# Palm-sized FPV quadcopter, 65 mm class

**Who it is for**
- Hobby pilots, many of them beginners, who fly indoors by the live picture from the craft. They want a ducted quadcopter that can hit a sofa or a hand without harm and fly on.

**Targets**
- 65 mm between opposite rotor shafts.
- Goes into a carry case of 95 x 95 x 45 mm with its cell plugged in.
- 40 g at most, ready to fly.
- Flies 3.6 minutes (0.06 h) at a mean of 13 W.
- Lifts at least twice its own weight at full throttle.
- Survives falls of 0.75 m onto carpet.
- View at least 120 degrees wide. Picture sent on 5.8 GHz at 25 mW or less.
- Warns the pilot before the cell is flat.
- The cell is changed with bare hands, and a motor without soldering.

**Must fit**
- The stick cells our customers own: one cell, 3.8 V, 0.25 Ah, 30C. They are 10.7 to 11.4 mm wide, 6 to 6.8 mm thick and 52 mm long, with a PH 2.0 socket in the rear end cap.
- The 26 x 26 mm hole pattern of flight boards in this class.

**Business**
- 30,000 a year.
- Factory cost under 28 US dollars with the cell, without the handset.
- We make hobby models. We have a toolroom, moulding presses, board assembly, printing, cutting dies and hand assembly. Suppliers do die casting, turning, carbon and sheet metal cutting, rubber, springs, motors, cells and radio modules.

The designer's answer:

**What hover and a fall ask**

I expect about 33 g; my mass budget is 32.6 g. Each rotor then carries 8.2 g in hover and 16.3 g, or 0.16 N, at twice the weight.

For the fall I assume that carpet and flexing plastic stop the craft evenly over 5 mm. That makes 0.75 / 0.005 = 150 times gravity. The 6.8 g cell pushes with 10 N, and everything except the motors, some 21 g, puts 31 N through the motor mounts. Flight loads are tiny beside that, so landings size the frame.

**Fitting a board and a cell between four ducts**

A 65 mm diagonal puts the shafts 46 mm apart, at 23 mm from both centre lines. With the 26 x 26 pattern square to the craft, each hole would lie 14 mm from a shaft, inside a duct. Turned by 45 degrees, the holes fall at nose, tail and both sides, 18.4 mm from the centre.

This also limits the propeller. A post stands 23.5 mm from the nearest shafts. A 40 mm propeller with the same duct around it would need a lip of 22.8 mm radius, which cuts into the post. I take 31 mm, with a lip of 18.3 mm radius. The outline over the ducts is 82.6 mm.

The cell could hang under the feet. Its room and strap take 8.6 mm, and with 38 mm above them the craft would be 47 mm high, too much for the case. So the cell lies lengthwise between the motors, its top at 11 mm. The board sits at 19 mm, and its motor plugs hang below it, to either side of the cell. The cell's plug points aft and its lead turns back at once, about 43 mm behind the centre.

The camera sits some 12 mm ahead of the centre. A stop sets the cell's place, so that its cap and plug balance part of that.

**Motors and propellers**

Brushless motors would last longer, but each needs a three-phase driver. The cost aim rules that out; a brushed motor needs one MOSFET. I buy coreless motors of 7 x 16 mm, 2.9 g each. An 8.5 x 20 mm motor has 1.84 times the volume. Four would add about 10 g and bring the craft to 42 g, over the limit.

For 0.16 N on a 31 mm disc, ideal flow takes 1.5 W. The motor gives 1 mN m at 45,000 rpm on a full cell, which is 4.7 W. That leaves room for poor small blades. From a cell that has sagged to 3 V, though, it gives 2.7 W at most, and the blades would need 56% of ideal efficiency. The motor's own oiled bushes carry the rotor, so there is no gear or further bearing.

The drivers cannot reverse, so motors and propellers come in two hands, two of each. The propellers are moulded in PA6, which fills a 0.6 mm blade in our tools. They press onto the 0.8 mm shafts. The tips clear the duct by about 0.9 mm where it is closest.

**One frame, pulled straight**

A carbon plate with four separate ducts would be stiff, but it means more pieces, screws and hand work. At 30,000 a year one moulding is cheaper. I choose PP: it is light, bends before it breaks and can form the cell's springs. It is shaped for a straight pull, without slides.

Three spokes hold each motor socket. They are 2.6 mm wide and 1.3 mm thick, deeper toward the socket. On a flat landing, if all twelve share evenly, each takes 31 / 12 = 2.6 N over 11.7 mm. With both ends held, the moment is 15 N mm on a section modulus of 0.73 mm³, or about 20 MPa at the duct. PP yields near 30 MPa. A landing on one foot goes well past that.

The motor can is pressed into a drafted seat that is 0.1 mm tight at the foot and up to 0.2 mm tight in the collar. The collar can spring oval, so one socket takes a new motor without glue.

The cradle's room is 11.8 x 7.3 mm. Two moulded tongues press the cell up against the roof. They bend 0.4 mm under the thinnest cell, 0.7 mm under a 6.3 mm one and 1.2 mm under the thickest. At an estimated 6.4 N/mm, the middle case gives 4.5 N a tongue. In flight, where twice the cell's weight is 0.13 N, that holds it without a separate strap or latch. What the tongues lose as PP creeps has still to be worked out.

A tail-first fall asks for more. With friction at 0.3, a 6.3 mm cell is held against sliding by about 5.4 N, less than the 10 N of such a fall. So a fixed hook hangs from the tail panel behind the cell's end cap, and the tongues lift the cap 0.6 mm up in front of it. Even with all 10 N on it, the hook's root sees about 19 MPa. A finger presses the cap down, and the cell slides out. The thickest cell can drop 0.5 mm at the rear strap and, as it tips, nearly 0.7 mm at the cap; a room 7 mm high would leave it less than 0.3 mm there.

**Canopy and camera**

The canopy is also PP, 0.8 mm thick. The tool forms every window. One slide makes the lens opening and another a keyhole in the tail, so nothing is cut afterwards. Camera and transmitter come as one ready-wired unit, which saves assembly. It snaps into the canopy and looks 13 degrees up, because the craft flies nose down. A hinged mount would let the pilot set that angle, but it adds pieces and a joint that crashes can move.

**Electronics and wiring**

The flight board is a 27 mm square of 0.8 mm FR4, and it passes the duct lips with 0.7 mm to spare. Silicone grommets keep motor vibration from the gyro. The post's shoulder and top set their squeeze: 2.9 mm goes down to 2.6 mm. Two screws hold the board at nose and tail, and two more hold the canopy at the sides. Lifting the canopy therefore leaves the board fixed.

Motor leads are twisted pairs that climb the socket, run under the inner spoke and plug in below the board. Camera, receiver and tail lamp have plugs with 3, 4 and 2 ways, so none fits another's socket. The lamp is one LED on a small board behind the tail panel. It flashes when the cell falls to 3.3 V, and the handset gets the voltage too. The bought receiver sits on a die-cut foam pad and peels off for repair.

Full throttle would draw up to 8 A from a cell rated for 7.5 A. The flight board therefore measures each motor's current and holds the cell to 7.5 A. Camera and radio take 0.4 A of that, so the motors get 7.1 A in place of 7.6 A, which costs some 7% of the lift. Without this measurement, a jammed propeller would be noticed only when the craft stops following its gyro. When a motor draws twice the current that its throttle calls for, for 0.2 s, the board stops all four. After landing, it disconnects the cell at 3 V, because one left plugged in drains too far to charge safely.

**Building and repairing it**

The board goes on with its grommets, then two screws, the lamp board and the receiver. The camera snaps into the canopy, its lead is plugged in while the canopy is held up, and two screws close it. Motors go in from above and their plugs from below. Then come the propellers and last the cell, from the rear and under the hook. For a motor change, the cell and one propeller come off first.

**Check against the brief**

- Shaft diagonal: met, 65 mm.
- Case: met, about 85 x 83 x 38 mm with the lead.
- Mass: met, 32.6 g.
- Flight time: not shown. 13 W for 0.06 h is 0.78 Wh, 82% of the cell's 0.95 Wh. With its sag the cell gives only some 0.85 Wh, which leaves 8%. The mean power is to be tested; a shortfall calls for better blades or less mass.
- Twice its weight in lift: to be tested, with the cell held to 7.5 A and sagging. If it fails, the blades or the motors' winding must change.
- Fall of 0.75 m: not met. A flat landing stays below yield if the spokes share evenly, but those toward the centre will take more, and one foot alone will probably bend its spokes for good. The spokes must be deeper along their whole length, most of all at the duct. How deep has to be worked out for a landing on one foot, and it adds mass.
- Sofa or hand: not shown. The ducts shield the tips sideways but are open above, where the blades stand about 1 mm proud. A touch there has to be tested; if it hurts or stops the craft, the ducts need guards.
- Picture link: met, by a 25 mW transmitter.
- View: a 150 degree lens. If that is its diagonal, the width is near 120 degrees and is to be tested; less calls for a wider lens. The front ducts show low in the picture.
- Flat-cell warning: provided by lamp and telemetry; the thresholds are to be tested.
- Cell and motor changes: met, by sliding, pressing and plugging.
- Cell sizes: width and thickness are met with new tongues. The widest has 0.4 mm of side play in all, and the tongues reach the thinnest. The length is open until cells are measured.
- Hole pattern: met.
- Cost: not costed. A priced parts list must show it under 28 dollars. Brushed motors, the frame without slides, the canopy without second operations and the ready-wired camera serve it.

Some weak spots stay open:
- The hook is set for a cell of 52 mm and leaves it hardly any play. One that is 0.2 mm longer stays pressed under the hook, and only friction holds it in a tail-first fall. Our customers' cells must be measured before the hook is cut into the tool.
- The motors wear out in an estimated five to ten hours. The buyer must say whether that is enough.
- Full throttle takes all the 7.5 A that the cell is rated for, and it may sag to 3 V.
- The battery and motor plugs carry more than their catalogue current for minutes at a time. If a test flight makes them too hot to touch, the flight board must allow less current, at a further cost in lift, because the sockets on our customers' cells cannot be changed.
- The cell has no protection circuit and is charged off the craft. The flight board guards it only while it is plugged in, so the instructions must call for a charger that stops at full voltage.

The model that follows doesn't have the deeper spokes yet. They, the tongues' creep, the costing, the other tests named above, the measuring of cells for the hook, the plugs' heat test and a trial of the board's current limit and both its cut-offs hold up its release.

design.py (build123d, millimetres) builds the pieces and their assembly, and ends with product, the parts list, where each made piece names the folder of its shop programs. Its other words: bodies: what moves as one, the first standing still; joins: how the copies of a body hold; joints: a tree, each at 0 in the pose drawn; flexible: thin and springy; cables: drawn only; order: each copy with the way it comes from, and how far; show: about six seconds of the product at work; yearly: how many are made in a year; spec: the ratings, loads, sizes and flows of such a product; drives: what moves each axis; balances: it walks, flies, swims or balances. Part 1 of 2:

FILE: design.py
"""The nose points to -x, the left side to -y, and the feet stand on z = 0. Frame and canopy share that origin."""
import functools
import math
from bisect import bisect
from itertools import accumulate

from build123d import *


ABOVE = (Align.CENTER, Align.CENTER, Align.MIN)
BELOW = (Align.CENTER, Align.CENTER, Align.MAX)
DRAFT = math.tan(math.radians(1))
SHUT_OFF = math.tan(math.radians(3.2))  # faces along which the mould's halves meet

# Rotors
ARM = 23  # each shaft from both centre lines: 65 across the diagonal
# name: place, direction toward the middle, sense seen from above, angle of the first blade
ROTORS = {
    "front left": ((-ARM, -ARM), 45, -1, -25),
    "front right": ((-ARM, ARM), -45, 1, 26),
    "rear right": ((ARM, ARM), -135, -1, 55),
    "rear left": ((ARM, -ARM), 135, 1, 2),
}

# Motor
MOTOR_D, MOTOR_L = 7, 16
SHAFT_D, SHAFT_OUT = 0.8, 5
CAN_WALL, CAP_OUT = 0.3, 0.5
TUBE_D, TUBE_L, BUSH_D, BUSH_L = 2.4, 12, 1.8, 1.6
MAGNET_D, MAGNET_L = 4.9, 10
COIL_D, COIL_BORE, COIL_FROM, COIL_TO = 6.1, 5.2, 0.9, 13.2
DISC_T, COMMUTATOR_D, COMMUTATOR_TO = 0.7, 1.6, 14.9
END_PLAY = 0.1  # the propeller's pull lifts the commutator's hub by this much, onto the oiled lower bush
CAP_RING, CAP_FLOOR = 13.8, 0.7
BRUSH_T, BRUSH_W = 0.1, 0.7

# Frame: ducts
WALL = 0.9
DUCT_Z, DUCT_TOP = 15.6, 21.5
BORE_R, LIP_R = 16.2, 18.3
FLARE_Z, MOUTH_R, LIP_Z, LIP_ROUND = 18.6, 17.5, 20.9, 0.4
SPOKE_W, SPOKE_T, SPOKE_BLEND = 2.6, 1.3, 0.8
KNEE_OUT, KNEE_DOWN = 0.8, 3
HAUNCH_T, HAUNCH_TO = 0.9, 13  # deepens each spoke toward its root, for a hard landing
BRIDGE_AT, BRIDGE_R, BRIDGE_W, BRIDGE_T = 27.7, 10.8, 1.4, 1.3
# Frame: motor sockets
FOOT_T, FOOT_W, FOOT_ROUND = 1.2, 3, 1.6
LEG_FROM, LEG_FLARE = 2.4, 1  # the legs widen outward
SOCKET_D = 9.1
LEG_GRIP, COLLAR_GRIP = MOTOR_D - 0.1, MOTOR_D - 0.2  # on the 7 mm can, at the tight end of each seat
COLLAR_Z, SOCKET_TOP = 10.3, DUCT_Z + SPOKE_T
MOTOR_Z = FOOT_T + MOTOR_L
# Frame: posts on the 26 x 26 flight controller pattern, turned 45 degrees
POST_AT = 18.4
POST_D, POST_SHOULDER = 4, 18.2
SPIGOT_D, POST_TOP = 2.8, 20.8
PILOT_D, PILOT_DEPTH = 1.1, 4.5
RIB_T, GUSSET_T = 0.9, 1.2
# Frame: cradle for a stick cell of 11 x 6.3, which may be 10.7 to 11.4 wide and 6 to 6.8 thick
CELL_W, CELL_T, CELL_Z = 11, 6.3, 4.7
CELL_L, CAP_X = 52, 27.5  # from the rear face of its cap
ROOF_Z = CELL_Z + CELL_T  # two tongues press the cell up against four ledges and two keels
ROOM_W, ROOM_H = 11.8, 7.3  # high enough for the thickest cell to dip under the hook
FLOOR_Z = ROOF_Z - ROOM_H
STRAP_AT, STRAP_W, STRAP_T, LEG_T = 13.9, 3.2, 1.3, 1.2
MOUTH = 0.7  # lead-in
BRACKET_H = 1.4  # each leg runs full width into its duct
TONGUE_TIP, TONGUE_CREST, TONGUE_W = 5.6, 7.8, (3.6, 5.2, 9)  # width at the tip, the waist and the root; the USB plug passes between the tips
CELL_SQUEEZE = 0.7  # the tongues are drawn free: the cell bends them down by this much
LEDGE_L, LEDGE_H, LEDGE_GAP, LEDGE_RAMP = 4.4, 2, 6.4, (2.6, 1.6)
KEEL_T, KEEL_FLAT = 1.2, (17.4, 19.6)
STOP_W, STOP_T, STOP_Z = 4, 1.5, 8.3
HOOK_T, HOOK_Z = 1.6, 10.55  # behind the cell's cap, which the tongues lift in front of it and a finger presses down
LEG_X = [STRAP_AT + s * (STRAP_W / 2 + SHUT_OFF * (DUCT_Z - FLOOR_Z)) for s in (-1, 1)]  # a leg's edges and inner face at its top
LEG_Y = ROOM_W / 2 + DRAFT * (DUCT_Z - FLOOR_Z)
GATE_AT, GATE_PAD_D = (14.5, -7), 1.5  # under the canopy
# Frame: tail panel, and the lamp's slot behind it
PANEL_X, PANEL_W, PANEL_Z, PANEL_T = 25.8, 10.6, 12.7, 1.2
WING_END, WING_Z = (31.5, 8.5), 14.2
GUIDE_X, GUIDE_Y = 21.5, 3.3
LAMP_X, LAMP_Z = 22.4, DUCT_Z + WALL
LAMP_W, LAMP_H, LAMP_T, LAMP_PLAY = 8.6, 5, 1, 0.12

# Propeller
PROP_D, BLADES = 31, 3
PROP_Z = MOTOR_Z + 0.5
HUB_R, HUB_WAIST, HUB_SIDE = 3.4, 2.6, 4.8
HUB_DOME = [(3, 6.5), (2.3, 7.9), (1.4, 9), (0.75, 9.5)]  # the flat at its tip is the gate's mark
HUB_WALL, HUB_BOSS_D, HUB_ROOM = 0.8, 2.4, 6.2
HUB_BORE, HUB_FLATS = SHAFT_D + 0.04, SHAFT_D - 0.08  # the shaft crushes three flats in the bore
BLADE_EDGE, BLADE_CAMBER = 0.15, 0.05
BLADE_T = 0.6  # in nylon, as thin as the melt fills, where ABS would need 0.9 and polycarbonate 1
# radius, then the trailing and the leading edge as (ahead, height)
BLADE = [
    (1.5, (-1.4, 0.6), (1.9, 4.2)),
    (3.5, (-1.4, 0.7), (2.9, 4.6)),
    (6.5, (-1.4, 1), (3.8, 4.9)),
    (9.5, (-1.5, 1.3), (3.5, 4.5)),
    (12.5, (-1.6, 1.6), (2.8, 3.9)),
    (16, (-1.7, 2), (1.7, 3.3)),
]

# Canopy
CANOPY_WALL, CANOPY_Z = 0.8, DUCT_TOP + 0.1
# Guide lines of the right half, from the nose round to the tail; each runs from the skirt up to the crown.
CANOPY_NET = [
    [(-22.2, 0, 19), (-21.5, 0, 22), (-20.9, 0, 24.5), (-20.2, 0, 27.5), (-19.4, 0, 31), (-18.3, 0, 35.7), (-13, 0, 37.8)],
    [(-22.2, 3.5, 19), (-21.5, 3.5, 22), (-20.9, 3.5, 24.5), (-20.2, 3.5, 27.5), (-19.4, 3.3, 31), (-18.3, 2.6, 35.5), (-13, 1.6, 37.8)],
    [(-22.2, 6.3, 19), (-21.5, 6.3, 22), (-20.9, 6.3, 24.5), (-20.2, 6.3, 27.5), (-19.4, 6, 31), (-17.9, 5.2, 35), (-12.6, 3.2, 37.7)],
    [(-17.5, 8.7, 19), (-17, 8.5, 22), (-16.7, 8.3, 24.5), (-16.3, 8.1, 27.5), (-15.8, 7.7, 31), (-15, 6.6, 35.4), (-11.3, 4, 37.7)],
    [(-12.5, 10.6, 19), (-12.3, 10.2, 22), (-12, 9.9, 24.5), (-11.7, 9.6, 27.5), (-11.5, 8.9, 31), (-11, 7.3, 35.8), (-9.3, 4.3, 37.7)],
    [(-8.4, 13, 19), (-8, 12.3, 22), (-7.7, 11.6, 24.5), (-7.5, 10.7, 27.5), (-7.5, 9.6, 31), (-7.5, 7.4, 35.8), (-7, 4.3, 37.7)],
    [(-5.6, 18, 19), (-5.2, 17, 22), (-4.5, 14.5, 24.3), (-5, 11.5, 27.4), (-5.2, 9.7, 31), (-5.2, 7.4, 35.6), (-5, 4.3, 37.4)],
    [(-3.7, 23, 19), (-3.4, 23, 22.6), (-2.7, 17.5, 23.7), (-2.9, 12.2, 26.2), (-3.3, 9.5, 30.4), (-3.3, 7.3, 35.2), (-3.2, 4.3, 37)],
    [(-3.2, 29, 19), (-2.8, 28.5, 22.2), (-1, 19, 23.6), (-1.3, 12.8, 25.8), (-1.6, 9.3, 29.8), (-1.6, 7.2, 34.8), (-1.6, 4.3, 36.6)],
    [(3.2, 29, 19), (2.8, 28.5, 22.2), (1, 19, 23.6), (0.3, 13.4, 25.3), (0, 9.1, 29.2), (0, 7.1, 34.4), (0, 4.3, 36.2)],
    [(3.7, 23, 19), (3.4, 23, 22.7), (2.7, 17.5, 23.9), (1.6, 11.2, 24.5), (1.7, 8.8, 28.6), (1.7, 7, 34), (1.7, 4.2, 35.7)],
    [(5.4, 17, 19), (5, 16.5, 22), (4, 13.6, 23.4), (3.6, 9.8, 24.4), (3.7, 8.6, 28.2), (3.7, 6.9, 33.5), (3.7, 4.2, 35.1)],
    [(8, 12.4, 19), (7.6, 11.9, 22), (7, 10.8, 23.4), (6.7, 9.4, 25), (6.6, 8.3, 28), (6.5, 6.8, 32.8), (6.4, 4.1, 34.4)],
    [(11.5, 10, 19), (11.2, 9.6, 22), (11, 9.2, 23.4), (10.8, 8.6, 25), (10.6, 7.9, 27.8), (10.4, 6.5, 31.8), (10, 4, 33.5)],
    [(17, 8.6, 19), (16.7, 8.2, 22), (16.5, 7.9, 23.4), (16.2, 7.6, 25), (15.8, 7.1, 27.4), (15.4, 6, 30.4), (14.4, 3.8, 32.1)],
    [(22.4, 7.2, 19), (21.7, 6.8, 22), (21.2, 6.6, 23.4), (20.7, 6.4, 25), (20, 6, 27), (19, 5.3, 29.3), (17, 3.4, 31.2)],
    [(25.8, 5.6, 19), (24.7, 5.2, 22), (24.1, 5, 23.4), (23.4, 4.8, 25), (22.5, 4.4, 27), (21, 3.8, 29), (18, 2.4, 31)],
    [(26.2, 2.6, 19), (25, 2.4, 22), (24.4, 2.3, 23.4), (23.7, 2.2, 25), (22.8, 2, 27), (21.3, 1.8, 29.2), (18.3, 1.2, 31)],
    [(26.2, 0, 19), (25, 0, 22), (24.4, 0, 23.4), (23.7, 0, 25), (22.8, 0, 27), (21.3, 0, 29.2), (18.3, 0, 31)],
]
CROWN_X, CROWN_Z, CROWN_FALL, CROWN_SHRINK = 7.5, 34.4, 0.3, (0.5, 0.25)  # the skin closes inside the long slot
EAR_END, EAR_LIP_Z, EAR_SOLID = 24.2, 20.2, 15.2
EAR_TOP, EAR_ROUND = 23, 1.4
SEAT_D, SEAT_FLOOR, SEAT_HOLE = 4.4, 0.7, 1.8
CHIN_W, CHIN_Z = 8.6, 19.7
ARCH_H = 0.7  # where the rim overhangs a duct it stands a millimetre off the blades
# Windows, seen from above, each with the height under the skin at which its outline holds
TOP_SLOT = [(-4.6, 0), (-3.4, -1.9), (16.7, -3.4), (16.7, 3.4), (-3.4, 1.9)], 29.5
TOP_VENT = [(-11.2, 0), (-9.1, -4.2), (-5.8, -4.1), (-7.9, 0), (-5.8, 4.1), (-9.1, 4.2)], 35
SIDE_WINDOW = [(-4.8, 8.3), (3, 8.2), (-0.7, 12.6), (-4.9, 10.5)], 23.6
WINDOW_ROUND = 0.35
KEYHOLE_D, KEYHOLE_Z, KEYHOLE_SLIT = 3.1, 27.4, 1.2
KEEPER_Y, KEEPER_LAP = 2.5, 0.4  # two ribs in the tail keep the lamp board in its slot

# Camera, with the video transmitter on four soldered pins behind it
LENS_AT, LENS_TILT, LENS_D = (-20.4, 0, 28.8), 13, 10
LENS_BORE, NOSE_SKIN = LENS_D + 0.05, 0.75  # a level slide moulds the opening, centred on the lens this far behind its bezel
LENS_RECESS_D, LENS_RECESS, GLASS_D = 8, 0.9, 4.4
BARREL_L, HOLDER_W, HOLDER_L = 6.5, 10.4, 3
SENSOR_W, SENSOR_T = 12, 1
CANOPY_RIB, SADDLE_X, SADDLE_Z = 0.7, -16, 28
CHEEK_X, CHEEK_Z, CHEEK_TOP, CHEEK_PLAY = -13.2, 24, 29, 0.2
BARB_X, BARB_Z, BARB, BARB_LEAD = -8.75, 30, 0.6, 35  # drawn free: the sensor board keeps each barb bent aside by 0.3
VTX_W, VTX_H, VTX_T, VTX_RISE, VTX_GAP = HOLDER_W, 11.5, 0.8, 1.5, 2
VTX_PIN, VTX_PINS = 0.5, (8, 6)
ANTENNA_D = 0.6
VTX_AERIAL = [(4, 0.3, -VTX_T), (3.9, 1.9, -1.9), (3.2, 5.6, -1.4), (2, 7.9, 1), (1, 9.7, 2.8)]
# The camera's own frame: z along the view, y up, the bezel's face at the origin.
CAMERA = Location(Plane(LENS_AT, (0, -1, 0), (-math.cos(math.radians(LENS_TILT)), 0, math.sin(math.radians(LENS_TILT)))))
CAMERA_BACK = BARREL_L + HOLDER_L + SENSOR_T
VTX = CAMERA * Location((0, VTX_RISE, -CAMERA_BACK - VTX_GAP))

# Flight board, in its own frame: x toward the rear right duct, y toward the front right one
BOARD_W, BOARD_T = 27, 0.8
EAR_D, EAR_REACH = 6.2, 1.3
GROMMET_D, GROMMET_WAIST, GROMMET_BORE, GROMMET_H = 4.7, 3.8, 2.7, 2.9  # free: the screw squeezes it by a tenth
BOARD_Z = (POST_SHOULDER + POST_TOP - BOARD_T) / 2
BOARD = Location((0, 0, BOARD_Z), (0, 0, 45))
BATTERY_PADS, BATTERY_HOLE = [(11.2, 2.5), (11.2, -0.6)], 1.2  # plus, minus
WIRE_HOLE = 0.5
# Sockets on top of the board, JST SUR of 0.8 pitch: ways, place and turn; no plug fits another's socket
LEADS = {"Video": (3, (-6, -1.95), 180), "Receiver": (4, (5.4, -11), 180), "Lamp": (2, (11.1, -8.35), 90)}
SUR_PITCH, SUR_ENDS, SUR_T, SUR_H, SUR_MATED = 0.8, 3, 2, 2.6, 3.9
SUR_WALL, SUR_FLOOR = 0.35, 0.9
# Motor sockets under the board, Molex PicoBlade of 1.25 pitch: place and turn
SOCKETS = {"front left": ((-11.3, -6.5), 90), "front right": ((6.5, 11.3), 0), "rear right": ((11.3, 6.5), -90), "rear left": ((-6.5, -11.3), 180)}
PICO_PITCH, PICO_W, PICO_T, PICO_H = 1.25, 4.25, 3.2, 4.2
PICO_OFFSET, PICO_WALL, PICO_FLOOR, PICO_GRIP = 0.45, 0.45, 1, 1.4
# Upright micro USB B socket under the board, reached through the empty cradle
USB_AT, USB_TURN = (-0.8, 0.8), 45
USB_LEGS, USB_SLOT = [((-2.8, -1.075), 1.2), ((0, 1.075), 1.6), ((2.8, -1.075), 1.2)], 0.5  # Molex 105133: place and length
# Receiver, taped on top of the board
PAD_W, PAD_T, PAD_R = 6, 1.5, 1
RX_AT, RX_L, RX_W, RX_T = (3.4, -4.1), 11, 10, 0.8
RECEIVER = BOARD * Location((*RX_AT, BOARD_T + PAD_T))
RX_PADS = [(x, 0.8 - RX_W / 2) for x in (3.5, 2.5, 1.5, 0.5)]  # plus, minus, signal, telemetry
RX_AERIAL = [(4.9, -4.2, RX_T), (5.4, -5.2, 4.2), (6.4, -8.2, 6.3), (3.7, -9.7, 6.5), (-0.6, -7.2, 6.8), (-5.9, -2.7, 8.4), (-10.3, 1.5, 10.2)]
# Lamp board
LAMP = Location(Plane((LAMP_X, 0, LAMP_Z + LAMP_H / 2), (0, 1, 0), (1, 0, 0)))
LAMP_HOLES = [(2.7, -0.5), (-2.7, -0.5)]  # plus, minus

# Screws: thread-forming, with a washer head and a cross recess
SCREW_D, SCREW_PITCH, SCREW_L = 1.4, 0.45, 4
HEAD_D, HEAD_H, HEAD_RIM = 3.8, 1.2, 0.4

# Battery, from the rear face of its cap; its socket and the plug are JST PH, 2.0 pitch
CAP_L, CAP_W, CAP_T = 6, 11.5, 6.6
CAP_WALL = 0.8
PH_PITCH, PH_W, PH_T, PH_L, PH_PIN = 2, 5.8, 4.5, 6.85, 0.5
NOSE_W, NOSE_T, NOSE_L = 4.8, 3.4, 4.5  # the part of the socket that enters the plug
SHROUD_L, PLUG_W, PLUG_T, PLUG_L = 6, 4.3, 2.9, 12
BATTERY = Location((CAP_X, 0, CELL_Z + CELL_T / 2))

# Wires
POWER_WIRE, MOTOR_WIRE, SIGNAL_WIRE = 1.1, 0.6, 0.4
WIRE_BEND = 3.2  # radius, in diameters


def block(x0, x1, y0, y1, z0, z1, lean_x=0.0, lean_y=0.0):
    """A block with these sides at z0; they lean outward by lean_x and lean_y on the way to z1."""
    with BuildPart() as part:
        for z in (z0, z1):
            with BuildSketch(Plane.XY.offset(z)):
                with Locations(((x0 + x1) / 2, (y0 + y1) / 2)):
                    Rectangle(x1 - x0 + 2 * lean_x * abs(z - z0), y1 - y0 + 2 * lean_y * abs(z - z0))
        loft(ruled=True)
    return part.part


def spot(place, *point):
    return (place * Location(point)).position


def way(place, *direction):
    return spot(place, *direction) - place.position


def rotor_places():
    """Each rotor's axis, with x toward the middle of the craft."""
    return [Location((*at, 0), (0, 0, inward)) for at, inward, _, _ in ROTORS.values()]


# ---------------------------------------------------------------- frame


def lip_shadow():
    """What lies under a duct's lip: ribs that enter it rise to the lip, so that the mould draws straight."""
    with BuildPart() as shadow:
        with Locations((0, 0, DUCT_Z)):
            Cone(LIP_R + SHUT_OFF * (LIP_Z - DUCT_Z), LIP_R, LIP_Z - DUCT_Z, align=ABOVE)
    return shadow.part


def duct_air(into_wall=0.0):
    """The air inside a duct: a straight throat and a bell mouth."""
    throat = BORE_R + DRAFT * (FLARE_Z - DUCT_Z) + into_wall
    with BuildPart() as air:
        with BuildSketch(Plane.XZ):
            with BuildLine():
                Polyline((MOUTH_R + into_wall, DUCT_TOP), (0, DUCT_TOP), (0, DUCT_Z), (BORE_R + into_wall, DUCT_Z), (throat, FLARE_Z))
                TangentArc((throat, FLARE_Z), (MOUTH_R + into_wall, DUCT_TOP), tangent=(DRAFT, 1))
            make_face()
        revolve(axis=Axis.Z)
    return air.part


def duct_body():
    """A duct's outside, still solid."""
    waist = BORE_R + WALL + DRAFT * (FLARE_Z - DUCT_Z)
    with BuildPart() as body:
        with BuildSketch(Plane.XZ):
            with BuildLine():
                Polyline((LIP_R, LIP_Z), (LIP_R, DUCT_TOP), (0, DUCT_TOP), (0, DUCT_Z), (BORE_R + WALL, DUCT_Z), (waist, FLARE_Z))
                TangentArc((waist, FLARE_Z), (LIP_R, LIP_Z), tangent=(DRAFT, 1))
            make_face()
        revolve(axis=Axis.Z)
        fillet(body.edges().group_by(Axis.Z)[-1], LIP_ROUND)
    return body.part


def socket_outline():
    """Collar, and under it the band from which the foot and the two legs are left; the legs' edges are square to the bore."""
    with BuildPart() as outline:
        for z in (0, COLLAR_Z):
            half = FOOT_W / 2 + SHUT_OFF * z
            with BuildSketch(Plane.XY.offset(z)):
                side = [(half + LEG_FLARE, -SOCKET_D / 2 - 0.5), (half, -LEG_FROM), (half, LEG_FROM), (half + LEG_FLARE, SOCKET_D / 2 + 0.5)]
                Polygon(*side, *((-x, -y) for x, y in side), align=None)
        loft(ruled=True)
        add(block(-SOCKET_D, SOCKET_D, -SOCKET_D, SOCKET_D, COLLAR_Z, SOCKET_TOP))
    return outline.part


def socket_bore():
    """Two drafted seats: the can is tight between the legs at the foot, and between two raised lands of the collar, which springs oval."""
    legs, grip, depth, collar = LEG_GRIP / 2, COLLAR_GRIP / 2, SOCKET_TOP - FOOT_T, SOCKET_TOP - COLLAR_Z
    with BuildPart() as bore:
        with Locations((0, 0, FOOT_T)):
            Cone(legs, legs + DRAFT * depth, depth, align=ABOVE)
        add(block(-FOOT_W / 2 - 0.5, FOOT_W / 2 + 0.5, -SOCKET_D, SOCKET_D, 0, SOCKET_TOP, lean_x=SHUT_OFF / 2), mode=Mode.INTERSECT)
        with Locations((0, 0, COLLAR_Z)):
            Cone(grip, grip + DRAFT * collar, collar, align=ABOVE)
        with Locations((0, 0, SOCKET_TOP)):
            Cone(legs, legs + 0.3, 0.6, align=BELOW)  # lead-in
    return bore.part


def motor_mount():
    """A socket on three spokes, one of them along x."""
    outer = SOCKET_D / 2
    with BuildPart() as mount:
        Cone(outer - DRAFT * DUCT_Z, outer, DUCT_Z, align=ABOVE)
        fillet(mount.edges().group_by(Axis.Z)[0], FOOT_ROUND)
        with Locations((0, 0, DUCT_Z)):
            Cone(outer, outer - SHUT_OFF * SPOKE_T, SPOKE_T, align=ABOVE)
        add(socket_outline(), mode=Mode.INTERSECT)
        with BuildPart(mode=Mode.PRIVATE) as spoke:
            with BuildSketch(Plane.XZ):  # the knee and the haunch under its root
                Polygon((outer - 1, DUCT_Z - KNEE_DOWN), (outer - 0.4, DUCT_Z - KNEE_DOWN), (outer + KNEE_OUT, DUCT_Z - HAUNCH_T),
                        (HAUNCH_TO, DUCT_Z), (outer - 1, DUCT_Z), align=None)
            extrude(amount=SPOKE_W, both=True)
            add(block(0, BORE_R, -SPOKE_W / 2, SPOKE_W / 2, DUCT_Z, COLLAR_Z, lean_y=-SHUT_OFF), mode=Mode.INTERSECT)
        with PolarLocations(0, 3):
            add(spoke.part)
        with BuildSketch(Plane.XY.offset(DUCT_Z)) as wheel:  # the spokes, blended into the socket and the duct
            Circle(BORE_R + 0.5)
            Circle(BORE_R + 0.1, mode=Mode.SUBTRACT)
            Circle(outer - 0.1)
            with PolarLocations(0, 3):
                Rectangle(BORE_R + 0.3, SPOKE_W, align=(Align.MIN, Align.CENTER))
            fillet([corner for window in wheel.face().inner_wires() for corner in window.vertices()], SPOKE_BLEND)
        extrude(amount=SPOKE_T, taper=math.degrees(math.atan(SHUT_OFF)))
        add(socket_bore(), mode=Mode.SUBTRACT)
    return mount.part


def hoop_room(wall=0.0, floor=0.0):
    """The room over the rear strap; with wall and floor, the outside of the strap and its legs."""
    half_x, half_y = STRAP_W / 2 - SHUT_OFF * floor, ROOM_W / 2 + wall - DRAFT * floor
    return block(STRAP_AT - half_x, STRAP_AT + half_x, -half_y, half_y, FLOOR_Z - floor, DUCT_Z if wall else DUCT_TOP, SHUT_OFF, DRAFT)


def tongue_room(thick=0.0):
    """The room over the rear tongue, which rises from its strap to a crest and dips again; with thick, the tongue as well."""
    root, crest = STRAP_AT - STRAP_W / 2, CELL_Z + CELL_SQUEEZE
    with BuildPart() as room:
        with BuildSketch(Plane.XY.offset(FLOOR_Z - STRAP_T - 0.2)):
            side = [(x, width / 2) for x, width in zip((TONGUE_TIP + 0.2, root - 1.8, root + 0.5), TONGUE_W)]
            Polygon(*((x, -y) for x, y in side), *side[::-1], align=None)
        extrude(amount=ROOM_H + STRAP_T + 0.2, taper=-math.degrees(math.atan(SHUT_OFF)))
        with BuildSketch(Plane.XZ) as profile:
            line = [(TONGUE_TIP - 0.4, FLOOR_Z - 0.1), (TONGUE_CREST, crest + 0.17), (root, FLOOR_Z), (STRAP_AT, FLOOR_Z)]
            Polygon(*((x, z - thick) for x, z in line), (STRAP_AT, DUCT_Z), (line[0][0], DUCT_Z), align=None)
            fillet(profile.vertices().sort_by_distance((TONGUE_CREST, crest, 0))[0], 1.6)
        extrude(amount=ROOM_W, both=True, mode=Mode.INTERSECT)
    return room.part


def ledges():
    """Four blocks on the rails, beside the tongues' crests."""
    with BuildPart() as blocks:
        with GridLocations(2 * TONGUE_TIP + LEDGE_L, LEDGE_GAP + LEDGE_L, 2, 2):
            add(block(-LEDGE_L / 2, LEDGE_L / 2, -LEDGE_L / 2, LEDGE_L / 2, ROOF_Z, ROOF_Z + LEDGE_H, -DRAFT, -DRAFT))
    return blocks.part


def ramp(x, z, run, rise, width):
    """The wedge that bevels a rear edge at x, z."""
    with BuildPart() as wedge:
        with BuildSketch(Plane.XZ):
            Polygon((x - run, z), (x, z), (x, z + rise), align=None)
        extrude(amount=width / 2, both=True)
    return wedge.part


def cradle_room():
    """The room inside the cradle that is open from above."""
    half = ROOM_W / 2 + DRAFT * ROOM_H
    with BuildPart() as room:
        add(block(0, STRAP_AT, -half, half, ROOF_Z, DUCT_Z, lean_y=DRAFT))
        add(hoop_room())
        add(ramp(STRAP_AT + STRAP_W / 2, FLOOR_Z, MOUTH, -MOUTH, ROOM_W))
        add(tongue_room())
        mirror(about=Plane.YZ)
        add(ledges(), mode=Mode.SUBTRACT)
    return room.part


def cradle():
    """Two straps with spring tongues between two rails. The cell slides in from the rear, under ramps, up to a stop at its nose."""
    half, wall, nose = ROOM_W / 2 + DRAFT * ROOM_H + LEG_T, KEEL_T - RIB_T / 2 - POST_AT, CAP_X - CELL_L
    with BuildPart() as part:
        add(block(0, STRAP_AT, -half, half, ROOF_Z, DUCT_Z, lean_y=DRAFT))
        add(hoop_room(LEG_T, STRAP_T))
        add(tongue_room(STRAP_T))
        mirror(about=Plane.YZ)
        # the rails run on to a wall under the nose post, which carries the front keel and the stop
        add(block(wall - KEEL_T, -STRAP_AT, -half, half, ROOF_Z, DUCT_Z, lean_y=DRAFT))
        add(block(wall, 0.02 - LEG_X[1], -LEG_Y, LEG_Y, DUCT_Z, ROOF_Z, SHUT_OFF, DRAFT), mode=Mode.SUBTRACT)
        add(block(nose - 0.5, -POST_AT, -KEEL_T / 2, KEEL_T / 2, DUCT_Z, ROOF_Z, lean_y=-DRAFT))
        add(block(nose - STOP_T, nose + 0.05, -STOP_W / 2, STOP_W / 2, DUCT_Z, STOP_Z, -DRAFT, -DRAFT))
        add(cradle_room(), mode=Mode.SUBTRACT)
        for x in (TONGUE_TIP + LEDGE_L, -TONGUE_TIP):
            add(ramp(x, ROOF_Z, *LEDGE_RAMP, 2 * (half - LEG_T)), mode=Mode.SUBTRACT)
        add(ramp(wall, ROOF_Z, MOUTH, MOUTH, 2 * LEG_Y), mode=Mode.SUBTRACT)
        # the rear keel leads from the tail panel's edge down to the roof
        with BuildPart(mode=Mode.PRIVATE) as keel:
            with BuildSketch(Plane.XZ):
                panel = PANEL_X - PANEL_T + 0.2
                Polygon((KEEL_FLAT[0], ROOF_Z), (KEEL_FLAT[1], ROOF_Z), (panel, PANEL_Z + 0.1), (panel, DUCT_Z), (KEEL_FLAT[0] - 0.4, DUCT_Z), align=None)
            extrude(amount=KEEL_T, both=True)
            add(block(0, PANEL_X, -KEEL_T / 2, KEEL_T / 2, DUCT_Z, ROOF_Z, lean_y=-DRAFT), mode=Mode.INTERSECT)
        add(keel.part)
    return part.part


def frame_quarter():
    """The rear right duct with the ribs that tie it to the posts and the cradle."""
    reach = ARM - BORE_R + 1
    with BuildPart() as quarter:
        add(block(0, reach, POST_AT - GUSSET_T / 2, POST_AT + GUSSET_T / 2, DUCT_Z, LIP_Z, lean_y=DRAFT))
        add(block(POST_AT - GUSSET_T / 2, POST_AT + GUSSET_T / 2, 0, reach, DUCT_Z, LIP_Z, lean_x=DRAFT))
        add(block(LEG_X[0], LEG_X[1], LEG_Y, STRAP_AT, DUCT_Z, LIP_Z, DRAFT, -DRAFT))
        with Locations((ARM, ARM)):
            add(lip_shadow(), mode=Mode.INTERSECT)
            add(duct_body())
        add(block(0, reach, POST_AT - RIB_T / 2, POST_AT + RIB_T / 2, DUCT_Z, POST_SHOULDER, lean_y=-DRAFT))
        add(block(POST_AT - RIB_T / 2, POST_AT + RIB_T / 2, 0, reach, DUCT_Z, POST_SHOULDER, lean_x=-DRAFT))
        add(block(LEG_X[0], LEG_X[1], LEG_Y, STRAP_AT, DUCT_Z, DUCT_Z + BRACKET_H, -DRAFT, -DRAFT))
    return quarter.part


def tail_half():
    """The right half of the tail: the panel's wing and the guide of the lamp board."""
    with BuildPart() as tail:
        with BuildSketch(Plane.XY.offset(LIP_Z)):
            Polygon((GUIDE_X, LAMP_W / 2 + LAMP_PLAY), (PANEL_X - 0.4, LAMP_W / 2 + LAMP_PLAY), (PANEL_X - 0.4, PANEL_W / 2 - 0.2), WING_END,
                    (WING_END[0], WING_END[1] + 1), (GUIDE_X, WING_END[1]), align=None)
        extrude(amount=DUCT_Z - LIP_Z, taper=1)
        root = Vector(PANEL_X - 0.6, PANEL_W / 2 - 0.15, 0)
        run = Vector(*WING_END) + Vector(0, 0.15) - root
        for z, length, inset in ((DUCT_Z, run.length - 0.5, 0), (WING_Z, 0.6, 0.04)):  # the wing dips to the panel
            with BuildSketch(Plane(root, run, (0, 0, 1)).offset(z)):
                with Locations((inset, inset)):
                    Rectangle(length, WALL - 2 * inset, align=Align.MIN)
        loft(ruled=True)
        add(block(GUIDE_X - 0.1, PANEL_X - 0.5, GUIDE_Y, ARM - LIP_R + 0.3, DUCT_Z, LIP_Z, -DRAFT, -DRAFT))
        add(block(LAMP_X - LAMP_PLAY, LAMP_X + LAMP_T + LAMP_PLAY, 0, LAMP_W / 2 + LAMP_PLAY, LAMP_Z, DUCT_TOP, DRAFT, DRAFT), mode=Mode.SUBTRACT)
    return tail.part


@functools.cache
def make_frame():
    with BuildPart() as frame:
        add(frame_quarter())
        mirror(about=Plane.YZ)
        add(tail_half())
        with BuildPart(mode=Mode.PRIVATE) as fill:  # the front ducts' lips overhang the rails
            add(block(-POST_AT, -STRAP_AT, 0, STRAP_AT, DUCT_Z, LIP_Z))
            with Locations((-ARM, ARM)):
                add(lip_shadow(), mode=Mode.INTERSECT)
        add(fill.part)
        mirror(about=Plane.XZ)

        # tail panel, through which the lamp shines
        waist = PANEL_X - DRAFT * (DUCT_TOP - DUCT_Z)
        with BuildSketch(Plane.XZ):
            Polygon((waist - PANEL_T, DUCT_Z), (waist, DUCT_Z), (PANEL_X, DUCT_TOP), (PANEL_X - PANEL_T, DUCT_TOP), align=None)
        extrude(amount=PANEL_W / 2, both=True)
        add(block(waist - PANEL_T, waist, -PANEL_W / 2, PANEL_W / 2, DUCT_Z, PANEL_Z, -DRAFT, -SHUT_OFF))

        # the hook behind the cell's cap: its face leans to take up the play, and a ramp leads the cell under it
        with BuildPart(mode=Mode.PRIVATE) as hook:
            with BuildSketch(Plane.XZ):
                Polygon((PANEL_X - 0.6, PANEL_Z + 0.1), (CAP_X - 0.16, HOOK_Z + 1.2), (CAP_X + 0.12, HOOK_Z), (CAP_X + 1.7, HOOK_Z),
                        (CAP_X + 3, HOOK_Z + 1.45), (CAP_X + 3, HOOK_Z + 2.45), (PANEL_X - 0.6, DUCT_Z - 0.1), align=None)
            extrude(amount=HOOK_T, both=True)
            add(block(0, CAP_X + 4, -HOOK_T / 2, HOOK_T / 2, DUCT_Z, HOOK_Z, lean_y=-DRAFT), mode=Mode.INTERSECT)
        add(hook.part)

        # bridges at the nose and both sides
        with BuildSketch(Plane.XY.offset(DUCT_TOP)):
            with PolarLocations(BRIDGE_AT + BRIDGE_R, 3, 90, 270):
                Circle(BRIDGE_R + BRIDGE_W / 2)
                Circle(BRIDGE_R - BRIDGE_W / 2, mode=Mode.SUBTRACT)
            Rectangle(2 * (BRIDGE_AT + 4), 2 * (BRIDGE_AT + 4), mode=Mode.INTERSECT)
        extrude(amount=-BRIDGE_T)

        with Locations(*rotor_places()):
            add(duct_air(), mode=Mode.SUBTRACT)
            add(motor_mount())

        add(cradle())
        with PolarLocations(0, 2):
            add(hoop_room(), mode=Mode.SUBTRACT)
        with Locations((*GATE_AT, DUCT_Z)):
            Cone(GATE_PAD_D / 2 + DRAFT * (DUCT_TOP - DUCT_Z), GATE_PAD_D / 2, DUCT_TOP - DUCT_Z, align=ABOVE)

        # posts for the flight board and the canopy
        with BuildPart(mode=Mode.PRIVATE) as post:
            with BuildSketch(Plane.XZ):
                Polygon((0, DUCT_Z), (POST_D / 2 + 0.05, DUCT_Z), (POST_D / 2, POST_SHOULDER), (SPIGOT_D / 2, POST_SHOULDER),
                        (SPIGOT_D / 2 - 0.03, POST_TOP - 0.3), (SPIGOT_D / 2 - 0.15, POST_TOP), (0, POST_TOP), align=None)
            revolve(axis=Axis.Z)
        with PolarLocations(POST_AT, 4):
            add(post.part)
            with Locations((0, 0, POST_TOP)):
                Cone(PILOT_D / 2 - 0.02, PILOT_D / 2 + 0.03, PILOT_DEPTH, align=BELOW, mode=Mode.SUBTRACT)
                Cone(PILOT_D / 2, SCREW_D / 2 + 0.05, 0.3, align=BELOW, mode=Mode.SUBTRACT)  # lead-in
    return frame.part


# ---------------------------------------------------------------- propellers


def camber_point(row, t, lift=0.0):
    """A point of a blade's section, t of the way from the trailing to the leading edge and lift above its mean line."""
    r, trail, lead = row
    start, chord = Vector(r, *trail), Vector(r, *lead) - Vector(r, *trail)
    up = Vector(0, -chord.Z, chord.Y).normalized()
    return start + chord * t + up * (4 * BLADE_CAMBER * chord.length * t * (1 - t) + lift)


def blade_section(row):
    """A cambered section that runs out to a fine edge on both sides."""
    edge = Vector(0, 0, BLADE_EDGE / 2)
    trail, lead = camber_point(row, 0), camber_point(row, 1)
    sides = [Edge.make_spline([trail + edge * s, *(camber_point(row, t, s * BLADE_T / 2) for t in (0.25, 0.5, 0.75)), lead + edge * s]) for s in (1, -1)]
    return Face(Wire([*sides, Edge.make_line(trail - edge, trail + edge), Edge.make_line(lead - edge, lead + edge)]))


def hub_body():
    with BuildPart() as hub:
        with BuildSketch(Plane.XZ):
            with BuildLine():
                shoulder = (HUB_R - DRAFT * (HUB_SIDE - HUB_WAIST), HUB_SIDE)
                Polyline(HUB_DOME[-1], (0, HUB_DOME[-1][1]), (0, 0), (HUB_R - DRAFT * HUB_WAIST, 0), (HUB_R, HUB_WAIST), shoulder)
                Spline(shoulder, *HUB_DOME, tangents=((-DRAFT, 1), (-1, 0.6)))
            make_face()
        revolve(axis=Axis.Z)
    return hub.part


def hub_rooms():
    """The hollow under the dome and the bore for the motor's shaft."""
    skirt, boss, depth = HUB_R - HUB_WALL, HUB_BOSS_D / 2, MOTOR_Z + SHAFT_OUT - PROP_Z
    with BuildPart() as rooms:
        with BuildSketch(Plane.XZ):
            Polygon((boss, 0), (skirt, 0), (skirt - DRAFT * HUB_SIDE, HUB_SIDE), (skirt - 0.35, HUB_ROOM), (boss + DRAFT * HUB_ROOM, HUB_ROOM), align=None)
        revolve(axis=Axis.Z)
        with BuildSketch():
            Circle(HUB_BORE / 2)
            RegularPolygon(HUB_FLATS / 2, 3, major_radius=False, mode=Mode.INTERSECT)
        extrude(amount=depth)
        Cone(HUB_BORE / 2 + 0.15, HUB_FLATS / 2 - 0.05, 0.5, align=ABOVE)  # lead-in
    return rooms.part


@functools.cache
def make_propeller_ccw():
    with BuildPart() as propeller:
        blade = loft([blade_section(row) for row in BLADE], mode=Mode.PRIVATE)
        with PolarLocations(0, BLADES):
            add(blade & Cylinder(PROP_D / 2, 20, mode=Mode.PRIVATE))
        add(hub_body())
        add(hub_rooms(), mode=Mode.SUBTRACT)
    return propeller.part


@functools.cache
def make_propeller_cw():
    with BuildPart() as propeller:
        add(mirror(make_propeller_ccw(), about=Plane.XZ, mode=Mode.PRIVATE))
    return propeller.part


# ---------------------------------------------------------------- canopy


def faired(points, times, closed=False):
    """A guide line with its corners cut, again and again."""
    for _ in range(times):
        cut = [a + (b - a) * t for a, b in zip(points, points[1:] + points[:closed]) for t in (0.25, 0.75)]
        points = cut if closed else [points[0], *cut[1:-1], points[-1]]
    return points


@functools.cache
def canopy_rings(count=22):
    """The canopy's contours at even steps from the skirt to the crown."""
    half = [[Vector(p) for p in line] for line in CANOPY_NET]
    for line in half:
        x = CROWN_X + (line[-1].X - CROWN_X) * CROWN_SHRINK[0]
        line.append(Vector(x, line[-1].Y * CROWN_SHRINK[1], CROWN_Z - CROWN_FALL * (x - CROWN_X)))
    lines = half[::-1] + [[Vector(p.X, -p.Y, p.Z) for p in line] for line in half[1:-1]]
    rings = list(zip(*(faired(line, 4) for line in lines)))
    run = [0, *accumulate(sum((q - p).length for p, q in zip(a, b)) for a, b in zip(rings, rings[1:]))]
    even = []
    for step in range(count):
        s = run[-1] * step / (count - 1)
        i = min(bisect(run, s), len(run) - 1) - 1
        t = (s - run[i]) / (run[i + 1] - run[i])
        even.append(faired([p + (q - p) * t for p, q in zip(rings[i], rings[i + 1])], 2, closed=True))
    return even


@functools.cache
def canopy_body(wall=0.0):
    """The canopy's skin as a solid; with wall, the room under it."""
    rings, sections = canopy_rings(), []
    for i, ring in enumerate(rings):
        below, above, points = rings[max(i - 1, 0)], rings[min(i + 1, len(rings) - 1)], []
        for k in range(0, len(ring), 2):
            inward = (above[k] - below[k]).cross(ring[k + 1] - ring[k - 1]).normalized()
            if ring is below:
                inward.Z = -0.2
            if ring is above:
                inward = Vector(-CROWN_FALL, 0, -1).normalized()
            points.append(ring[k] + inward * wall)
        sections.append(Wire([Edge.make_spline(points, periodic=True, parameters=list(range(len(points) + 1)))]))
    return Solid.make_loft(sections)


def canopy_floor():
    """All below the canopy's rim, which arches over the ducts and drops between them at the chin and the ears' tips."""
    with BuildPart() as floor:
        add(block(-60, 60, -60, 60, 0, CANOPY_Z))
        with Locations(*((*at, CANOPY_Z) for at, *_ in ROTORS.values())):
            Cone(BORE_R + ARCH_H, BORE_R, ARCH_H, align=ABOVE)
        add(block(-30, -POST_AT - 1, -CHIN_W / 2 + 0.4, CHIN_W / 2 - 0.4, CHIN_Z, CANOPY_Z, 0.2, 0.2), mode=Mode.SUBTRACT)
        with PolarLocations(0, 2):
            add(block(-4, 4, EAR_END - CANOPY_WALL, 35, EAR_LIP_Z, CANOPY_Z, 0.2, 0.3), mode=Mode.SUBTRACT)
            with Locations((0, POST_AT, POST_TOP)):
                Cone(SEAT_D / 2 + 0.4, SEAT_D / 2 + 0.8, CANOPY_Z - POST_TOP, align=ABOVE, mode=Mode.SUBTRACT)
    return floor.part


def canopy_openings():
    """What is cut from above: slot, vent, side windows, screw seats and the ears' ends."""
    with BuildPart() as openings:
        for outline, z in (TOP_SLOT, TOP_VENT, SIDE_WINDOW):
            with BuildSketch(Plane.XY.offset(z)) as window:
                Polygon(*outline, align=None)
                fillet(window.vertices(), WINDOW_ROUND)
            extrude(amount=CROWN_Z + 4 - z, taper=-3)
        mirror(openings.solids().sort_by(Axis.Y)[-1], about=Plane.XZ)
        with BuildPart(mode=Mode.PRIVATE) as tip:
            with BuildSketch(Plane.YZ) as profile:
                edge = EAR_END - 0.25 * (EAR_TOP - EAR_LIP_Z)
                Polygon((EAR_END, EAR_LIP_Z), (35, EAR_LIP_Z), (35, 26), (edge - 3, 26), (edge - 3, EAR_TOP + 0.9), (edge, EAR_TOP), align=None)
                fillet(profile.vertices().sort_by_distance((edge, EAR_TOP, 0))[0], EAR_ROUND)
            extrude(amount=8, both=True)
        with PolarLocations(0, 2):
            add(tip.part)
            with Locations((0, POST_AT, POST_TOP)):
                Cylinder(SEAT_HOLE / 2, SEAT_FLOOR, align=ABOVE)
                with Locations((0, 0, SEAT_FLOOR)):
                    Cone(SEAT_D / 2, SEAT_D / 2 + 0.2, 6, align=ABOVE)
    return openings.part


def lens_bore(length=6.0):
    """The nose opening, from just behind the skin outward."""
    with BuildPart() as bore:
        with Locations(Plane((SADDLE_X - 1.3, 0, spot(CAMERA, 0, 0, -NOSE_SKIN).Z), z_dir=(-1, 0, 0))):
            Cone(LENS_BORE / 2 - 2 * DRAFT, LENS_BORE / 2 + (length - 2) * DRAFT, length, align=ABOVE)
    return bore.part


def keyhole(length=10.0):
    with BuildPart() as hole:
        with BuildSketch(Plane.YZ.offset(POST_AT + 1.5)):
            with Locations((0, KEYHOLE_Z)):
                Circle(KEYHOLE_D / 2)
                Rectangle(KEYHOLE_SLIT, KEYHOLE_Z - CANOPY_Z, align=(Align.CENTER, Align.MAX))
        extrude(amount=length)
    return hole.part


def camera_ribs():
    """A saddle over the barrel, two cheeks whose edges seat the sensor board at its tilt, and two barbs that press it onto them"""
    cheek_y, crest, seat = HOLDER_W / 2 + CHEEK_PLAY, SENSOR_W / 2 - BARB, spot(CAMERA, 0, 0, SENSOR_T - CAMERA_BACK)
    foot, top = (seat.X + (z - seat.Z) * math.tan(math.radians(LENS_TILT)) for z in (CHEEK_Z, CHEEK_TOP))
    with BuildPart() as ribs:
        with BuildSketch(Plane.XZ):
            Polygon((CHEEK_X, CHEEK_Z), (foot, CHEEK_Z), (top, CHEEK_TOP), (top + DRAFT * (40 - CHEEK_TOP), 40), (CHEEK_X, 40), align=None)
        extrude(amount=-SENSOR_W)
        add(block(CHEEK_X + 0.3, 0, cheek_y, cheek_y + CANOPY_RIB, CHEEK_Z - 0.1, 40, lean_y=DRAFT / 2), mode=Mode.INTERSECT)
        add(block(CHEEK_X, CHEEK_X + CANOPY_RIB, cheek_y + 0.05, 12, CHEEK_Z, 40, DRAFT, DRAFT / 2))
        with BuildSketch(Plane.XY.offset(BARB_Z)):  # a lead-in, a crest, and a catch at 45 degrees that takes up the play and lets go under a thumb
            root = BARB + 0.1
            rear = BARB_X + 0.15 + root / math.tan(math.radians(BARB_LEAD))
            Polygon((BARB_X, crest), (BARB_X + 0.15, crest), (rear, crest + root), (rear, crest + root + CANOPY_RIB),
                    (BARB_X - root, crest + root + CANOPY_RIB), (BARB_X - root, crest + root), align=None)
        extrude(amount=10, taper=-1)
        mirror(about=Plane.XZ)
        with BuildPart(mode=Mode.PRIVATE) as saddle:
            add(block(SADDLE_X, SADDLE_X + CANOPY_RIB, -12, 12, SADDLE_Z, 40, lean_x=DRAFT))
            with Locations(CAMERA):
                Cylinder(LENS_BORE / 2, BARREL_L + 1, align=BELOW, mode=Mode.SUBTRACT)
        add(saddle.part)
    return ribs.part


@functools.cache
def canopy_room():
    """The room under the canopy, less the ears and the ribs that hold the camera and the lamp board."""
    with BuildPart() as room:
        add(canopy_body(CANOPY_WALL))
        add(block(-40, 40, -EAR_SOLID, EAR_SOLID, 10, 45), mode=Mode.INTERSECT)
        add(camera_ribs(), mode=Mode.SUBTRACT)
        with GridLocations(1, 2 * KEEPER_Y, 1, 2):
            add(block(LAMP_X - KEEPER_LAP, 30, -CANOPY_RIB / 2, CANOPY_RIB / 2, CANOPY_Z - 1, 32, DRAFT, DRAFT), mode=Mode.SUBTRACT)
    return room.part


@functools.cache
def make_canopy():
    with BuildPart() as canopy:
        add(canopy_body())
        add(canopy_room(), mode=Mode.SUBTRACT)
        add(canopy_floor(), mode=Mode.SUBTRACT)
        add(canopy_openings(), mode=Mode.SUBTRACT)
        add(lens_bore(), mode=Mode.SUBTRACT)
        add(keyhole(), mode=Mode.SUBTRACT)
    return canopy.part


# ---------------------------------------------------------------- motor (bought), from the can's top face


def sleeve(outer, inner, top, bottom):
    with BuildPart() as part:
        with BuildSketch(Plane.XY.offset(-top)):
            Circle(outer / 2)
            Circle(inner / 2, mode=Mode.SUBTRACT)
        extrude(amount=top - bottom)
    return part.part


def make_motor_can():
    length = MOTOR_L - CAP_OUT
    with BuildPart() as can:
        Cylinder(MOTOR_D / 2, length, align=BELOW)
        fillet(can.edges().group_by(Axis.Z)[-1], 0.4)
        add(sleeve(MOTOR_D - 2 * CAN_WALL, TUBE_D + 2 * CAN_WALL, CAN_WALL, length), mode=Mode.SUBTRACT)
        with Locations((0, 0, MAGNET_L - TUBE_L + 0.2)):
            Cylinder(TUBE_D, length, align=BELOW, mode=Mode.SUBTRACT)
        Cylinder(TUBE_D / 2, length, align=BELOW, mode=Mode.SUBTRACT)
        with Locations((0, 0, -length)):
            with PolarLocations(MOTOR_D / 2, 4, 45):
                Box(1, 0.8, 0.5, align=ABOVE, mode=Mode.SUBTRACT)  # crimps
    return can.part


def make_motor_tube():
    return sleeve(TUBE_D, BUSH_D, 0, TUBE_L)


def make_motor_bush():
    return sleeve(BUSH_D, SHAFT_D + 0.04, 0, BUSH_L)


def make_motor_magnet():
    return sleeve(MAGNET_D, TUBE_D, TUBE_L - MAGNET_L, TUBE_L)


def make_motor_cap():
    bore = MOTOR_D - 2 * CAN_WALL
    with BuildPart() as cap:
        add(sleeve(bore, bore - 1.4, CAP_RING, MOTOR_L - CAP_FLOOR))
        with Locations((0, 0, -MOTOR_L)):
            Cylinder(bore / 2, CAP_FLOOR, align=ABOVE)
            Cylinder(MOTOR_D / 2 - 0.1, CAP_OUT, align=ABOVE)
    return cap.part

def make_motor_brush(sense):
    """A leaf from the cap's ring to the commutator, which it trails."""
    ring = MOTOR_D / 2 - CAN_WALL - 0.7
    with BuildPart() as brush:
        with BuildSketch(Plane.XY.offset(-CAP_RING - 0.2)):
            with Locations((-0.6, sense * (COMMUTATOR_D + BRUSH_T) / 2)):
                Rectangle(MOTOR_D, BRUSH_T, align=(Align.MIN, Align.CENTER))
            Circle(ring, mode=Mode.INTERSECT)
        extrude(amount=-BRUSH_W)
    return brush.part


def make_motor_shaft():
    with BuildPart() as shaft:
        with Locations((0, 0, SHAFT_OUT)):
            Cylinder(SHAFT_D / 2, SHAFT_OUT + MOTOR_L - CAP_FLOOR, align=BELOW)
        chamfer(shaft.edges().filter_by(GeomType.CIRCLE), 0.1)
    return shaft.part


def make_motor_winding():
    return sleeve(COIL_D, COIL_BORE, COIL_FROM, COIL_TO)


def make_motor_commutator():
    with BuildPart() as commutator:
        add(sleeve(COIL_BORE, SHAFT_D, COIL_TO - DISC_T, COIL_TO))
        add(sleeve(COMMUTATOR_D, SHAFT_D, TUBE_L + END_PLAY, COMMUTATOR_TO))
    return commutator.part


# ---------------------------------------------------------------- boards and their mounts


def socket_pins(at, turn):
    """The plus and the minus pin of a motor socket, on the board."""
    place = Location((*at, 0), (0, 0, turn))
    return [tuple((place * Location((s * PICO_PITCH / 2, PICO_OFFSET, 0))).position)[:2] for s in (1, -1)]


def board_outline():
    """A square with a fork at each corner, into which a grommet is pushed from the side."""
    with BuildSketch() as outline:
        Rectangle(BOARD_W, BOARD_W)
        with PolarLocations(POST_AT, 4, 45):
            Circle(EAR_D / 2)
        Rectangle(2 * (POST_AT + EAR_REACH), 2 * (POST_AT + EAR_REACH), rotation=45, mode=Mode.INTERSECT)
        fillet([v for v in outline.vertices() if abs(max(abs(v.X), abs(v.Y)) - BOARD_W / 2) < 0.01], 1)
        with PolarLocations(POST_AT, 4, 45):
            Circle(GROMMET_WAIST / 2, mode=Mode.SUBTRACT)
    return outline.sketch


def make_flight_board():
    with BuildPart() as board:
        with BuildSketch():
            add(board_outline())
            with Locations(*BATTERY_PADS):
                Circle(BATTERY_HOLE / 2, mode=Mode.SUBTRACT)
            with Locations(*(pin for socket in SOCKETS.values() for pin in socket_pins(*socket))):
                Circle(WIRE_HOLE / 2, mode=Mode.SUBTRACT)
            for leg, length in USB_LEGS:
                with Locations(Location(USB_AT, USB_TURN) * Location(leg)):
                    SlotOverall(length, USB_SLOT, mode=Mode.SUBTRACT)
        extrude(amount=BOARD_T)
    return board.part


def make_lamp_board():
    with BuildPart() as board:
        with BuildSketch():
            RectangleRounded(LAMP_W, LAMP_H, 0.5)
            with Locations(*LAMP_HOLES):
                Circle(WIRE_HOLE / 2, mode=Mode.SUBTRACT)
        extrude(amount=LAMP_T)
    return board.part


def make_grommet():
    with BuildPart() as grommet:
        Cylinder(GROMMET_D / 2, GROMMET_H)
        fillet(grommet.edges().filter_by(GeomType.CIRCLE), 0.3)
        add(sleeve(GROMMET_D + 1, GROMMET_WAIST, -BOARD_T / 2, BOARD_T / 2), mode=Mode.SUBTRACT)
        Cylinder(GROMMET_BORE / 2, GROMMET_H, mode=Mode.SUBTRACT)
    return grommet.part


def make_screw():
    with BuildPart() as screw:
        with BuildSketch(Plane.XZ):
            with BuildLine():
                Polyline((0.9, HEAD_H), (0, HEAD_H), (0, -SCREW_L), (SCREW_D / 4, -SCREW_L), (SCREW_D / 2, 0.5 - SCREW_L), (SCREW_D / 2, 0),
                         (HEAD_D / 2, 0), (HEAD_D / 2, HEAD_RIM), (HEAD_D / 2 - 0.4, HEAD_RIM))
                RadiusArc((0.9, HEAD_H), (HEAD_D / 2 - 0.4, HEAD_RIM), 0.8)
            make_face()
        revolve(axis=Axis.Z)
        with PolarLocations(0, 2, 0, 180):
            add(block(-0.85, 0.85, -0.2, 0.2, HEAD_H, 0.3, lean_x=-0.55), mode=Mode.SUBTRACT)
    return screw.part


def make_foam_pad():
    with BuildPart() as pad:
        with BuildSketch():
            RectangleRounded(PAD_W, PAD_W, PAD_R)
        extrude(amount=PAD_T)
    return pad.part


def plug_nose(play):
    """The part of a motor plug that enters its socket, with the key that lets it in one way only."""
    with BuildPart() as nose:
        with BuildSketch(Plane.XY.offset(-PICO_FLOOR)):
            Rectangle(PICO_W - 2 * PICO_WALL - play, PICO_T - 2 * PICO_WALL - play)
            with Locations((0, -PICO_T / 4)):
                Rectangle(1.2 - play, PICO_T / 2)
        extrude(amount=PICO_FLOOR - PICO_H)
    return nose.part


def make_motor_socket():
    with BuildPart() as socket:
        Box(PICO_W, PICO_T, PICO_H, align=BELOW)
        add(plug_nose(0), mode=Mode.SUBTRACT)
        with Locations((0, PICO_OFFSET, BOARD_T + 0.3)):
            with GridLocations(PICO_PITCH, 1, 2, 1):
                Cylinder(0.2, BOARD_T + PICO_H - 0.5, align=BELOW)
    return socket.part


def make_motor_plug():
    with BuildPart() as plug:
        add(plug_nose(-0.02))
        with Locations((0, 0, -PICO_H)):
            Box(PICO_W, PICO_T, PICO_GRIP, align=BELOW)
        with Locations((0, PICO_OFFSET, 0)):
            with GridLocations(PICO_PITCH, 1, 2, 1):
                Cylinder(0.2, PICO_H - 0.5, align=BELOW, mode=Mode.SUBTRACT)
    return plug.part


def lead_width(name):
    return (LEADS[name][0] - 1) * SUR_PITCH + SUR_ENDS


def lead_nose(name, play):
    """The part of a small plug that enters its socket, with the key that lets it in one way only."""
    with BuildPart() as nose:
        with BuildSketch(Plane.XY.offset(SUR_FLOOR)):
            Rectangle(lead_width(name) - 2 * SUR_WALL - play, SUR_T - 2 * SUR_WALL - play)
            with Locations((0, SUR_T / 4)):
                Rectangle(SUR_PITCH - play, SUR_T / 2)
        extrude(amount=SUR_H - SUR_FLOOR)
    return nose.part


def lead_pins(name):
    with BuildPart() as pins:
        with Locations((0, 0, SUR_FLOOR)):
            with GridLocations(SUR_PITCH, 1, LEADS[name][0], 1):
                Box(0.2, 0.4, 1.2, align=ABOVE)
    return pins.part


def make_lead_socket(name):
    with BuildPart() as socket:
        Box(lead_width(name), SUR_T, SUR_H, align=ABOVE)
        add(lead_nose(name, 0), mode=Mode.SUBTRACT)
        add(lead_pins(name))
    return socket.part


def make_lead_plug(name):
    with BuildPart() as plug:
        add(lead_nose(name, -0.02))
        add(lead_pins(name), mode=Mode.SUBTRACT)
        with Locations((0, 0, SUR_H)):
            Box(lead_width(name), SUR_T - SUR_WALL, SUR_MATED - SUR_H, align=ABOVE)
    return plug.part


# ---------------------------------------------------------------- camera, transmitter and receiver (bought)


def make_camera_body():
    """Lens barrel and its square holder."""
    with BuildPart() as body:
        Cylinder(LENS_D / 2, BARREL_L, align=BELOW)
        fillet(body.edges().group_by(Axis.Z)[-1], 0.3)
        with Locations((0, 0, -BARREL_L)):
            Box(HOLDER_W, HOLDER_W, HOLDER_L, align=BELOW)
        fillet(body.edges().filter_by(Axis.Z).group_by(SortBy.LENGTH)[0], 1)
        Cone(LENS_RECESS_D / 2 - 0.7, LENS_RECESS_D / 2, LENS_RECESS, align=BELOW, mode=Mode.SUBTRACT)
        with Locations((0, 0, -LENS_RECESS)):
            add(sleeve(GLASS_D + 1, GLASS_D, -0.3, 0))
            Cylinder(GLASS_D / 2, 1, align=BELOW, mode=Mode.SUBTRACT)
    return body.part


def make_camera_glass():
    with BuildPart() as glass:
        with BuildSketch(Plane.XZ):
            with BuildLine():
                Polyline((0, -0.1), (0, -LENS_RECESS - 1), (GLASS_D / 2, -LENS_RECESS - 1), (GLASS_D / 2, 0.2 - LENS_RECESS))
                TangentArc((0, -0.1), (GLASS_D / 2, 0.2 - LENS_RECESS), tangent=(1, 0))
            make_face()
        revolve(axis=Axis.Z)
    return glass.part


def make_camera_board():
    with BuildPart() as board:
        with BuildSketch(Plane.XY.offset(-CAMERA_BACK)):
            RectangleRounded(SENSOR_W, HOLDER_W, 0.4)
        extrude(amount=SENSOR_T)
    return board.part


def make_transmitter_board():
    with BuildPart() as board:
        with BuildSketch():
            RectangleRounded(VTX_W, VTX_H, 0.8)
        extrude(amount=-VTX_T)
        with Locations((0, -VTX_RISE, 0)):
            with GridLocations(*VTX_PINS, 2, 2):
                Box(VTX_PIN, VTX_PIN, VTX_GAP, align=ABOVE)
        with Locations((3.9, -3, -VTX_T)):
            Box(2.2, 3, 0.8, align=BELOW)  # channel button
            Cylinder(0.6, 1.3, align=BELOW)
    return board.part


def make_transmitter_shield():
    with BuildPart() as shield:
        with BuildSketch(Plane.XY.offset(-VTX_T)):
            with Locations((-1.1, -1.6)):
                RectangleRounded(7, 7, 0.4)
        extrude(amount=-1.4)
    return shield.part


def make_transmitter_antenna():
    """A quarter wave at 5.8 GHz, from the board's back up into the canopy's vent."""
    with BuildPart() as antenna:
        with BuildLine() as way:
            Spline(*VTX_AERIAL, tangents=((0, 0, -1), (-0.3, 1, 0.6)))
        with BuildSketch(Plane(VTX_AERIAL[0])):
            Circle(ANTENNA_D / 2)
        sweep(path=way.line)
    return antenna.part


def make_receiver_board():
    with BuildPart() as board:
        with BuildSketch():
            RectangleRounded(RX_L, RX_W, 0.8)
        extrude(amount=RX_T)
        with Locations((-2.4, 1.8, RX_T)):
            Box(4, 4, 0.9, align=ABOVE)  # radio chip
        with Locations((2.4, 1, RX_T)):
            Box(2.5, 3.2, 0.7, align=ABOVE)  # crystal
        with Locations((3.4, -2.2, RX_T)):
            Box(2.6, 2.2, 0.8, align=ABOVE)  # bind button, under the canopy's slot
            Cylinder(0.6, 1.3, align=ABOVE)
    return board.part


def make_receiver_antenna():
    """A quarter wave at 2.4 GHz, laid along the inside of the canopy's left flank."""
    with BuildPart() as antenna:
        with BuildLine() as way:
            Spline(*RX_AERIAL, tangents=((0, 0, 1), (-1, 1, 0.4)))
        with BuildSketch(Plane(RX_AERIAL[0])):
            Circle(ANTENNA_D / 2)
        sweep(path=way.line)
    return antenna.part


# ---------------------------------------------------------------- battery and power plug (bought)


def make_battery_cell():
    with BuildPart() as cell:
        add(block(-CELL_L, -CAP_L, -CELL_W / 2, CELL_W / 2, -CELL_T / 2, CELL_T / 2))
        fillet(cell.edges().filter_by(Axis.X), 1)
        fillet(cell.faces().sort_by(Axis.X)[0].edges(), 0.6)
    return cell.part
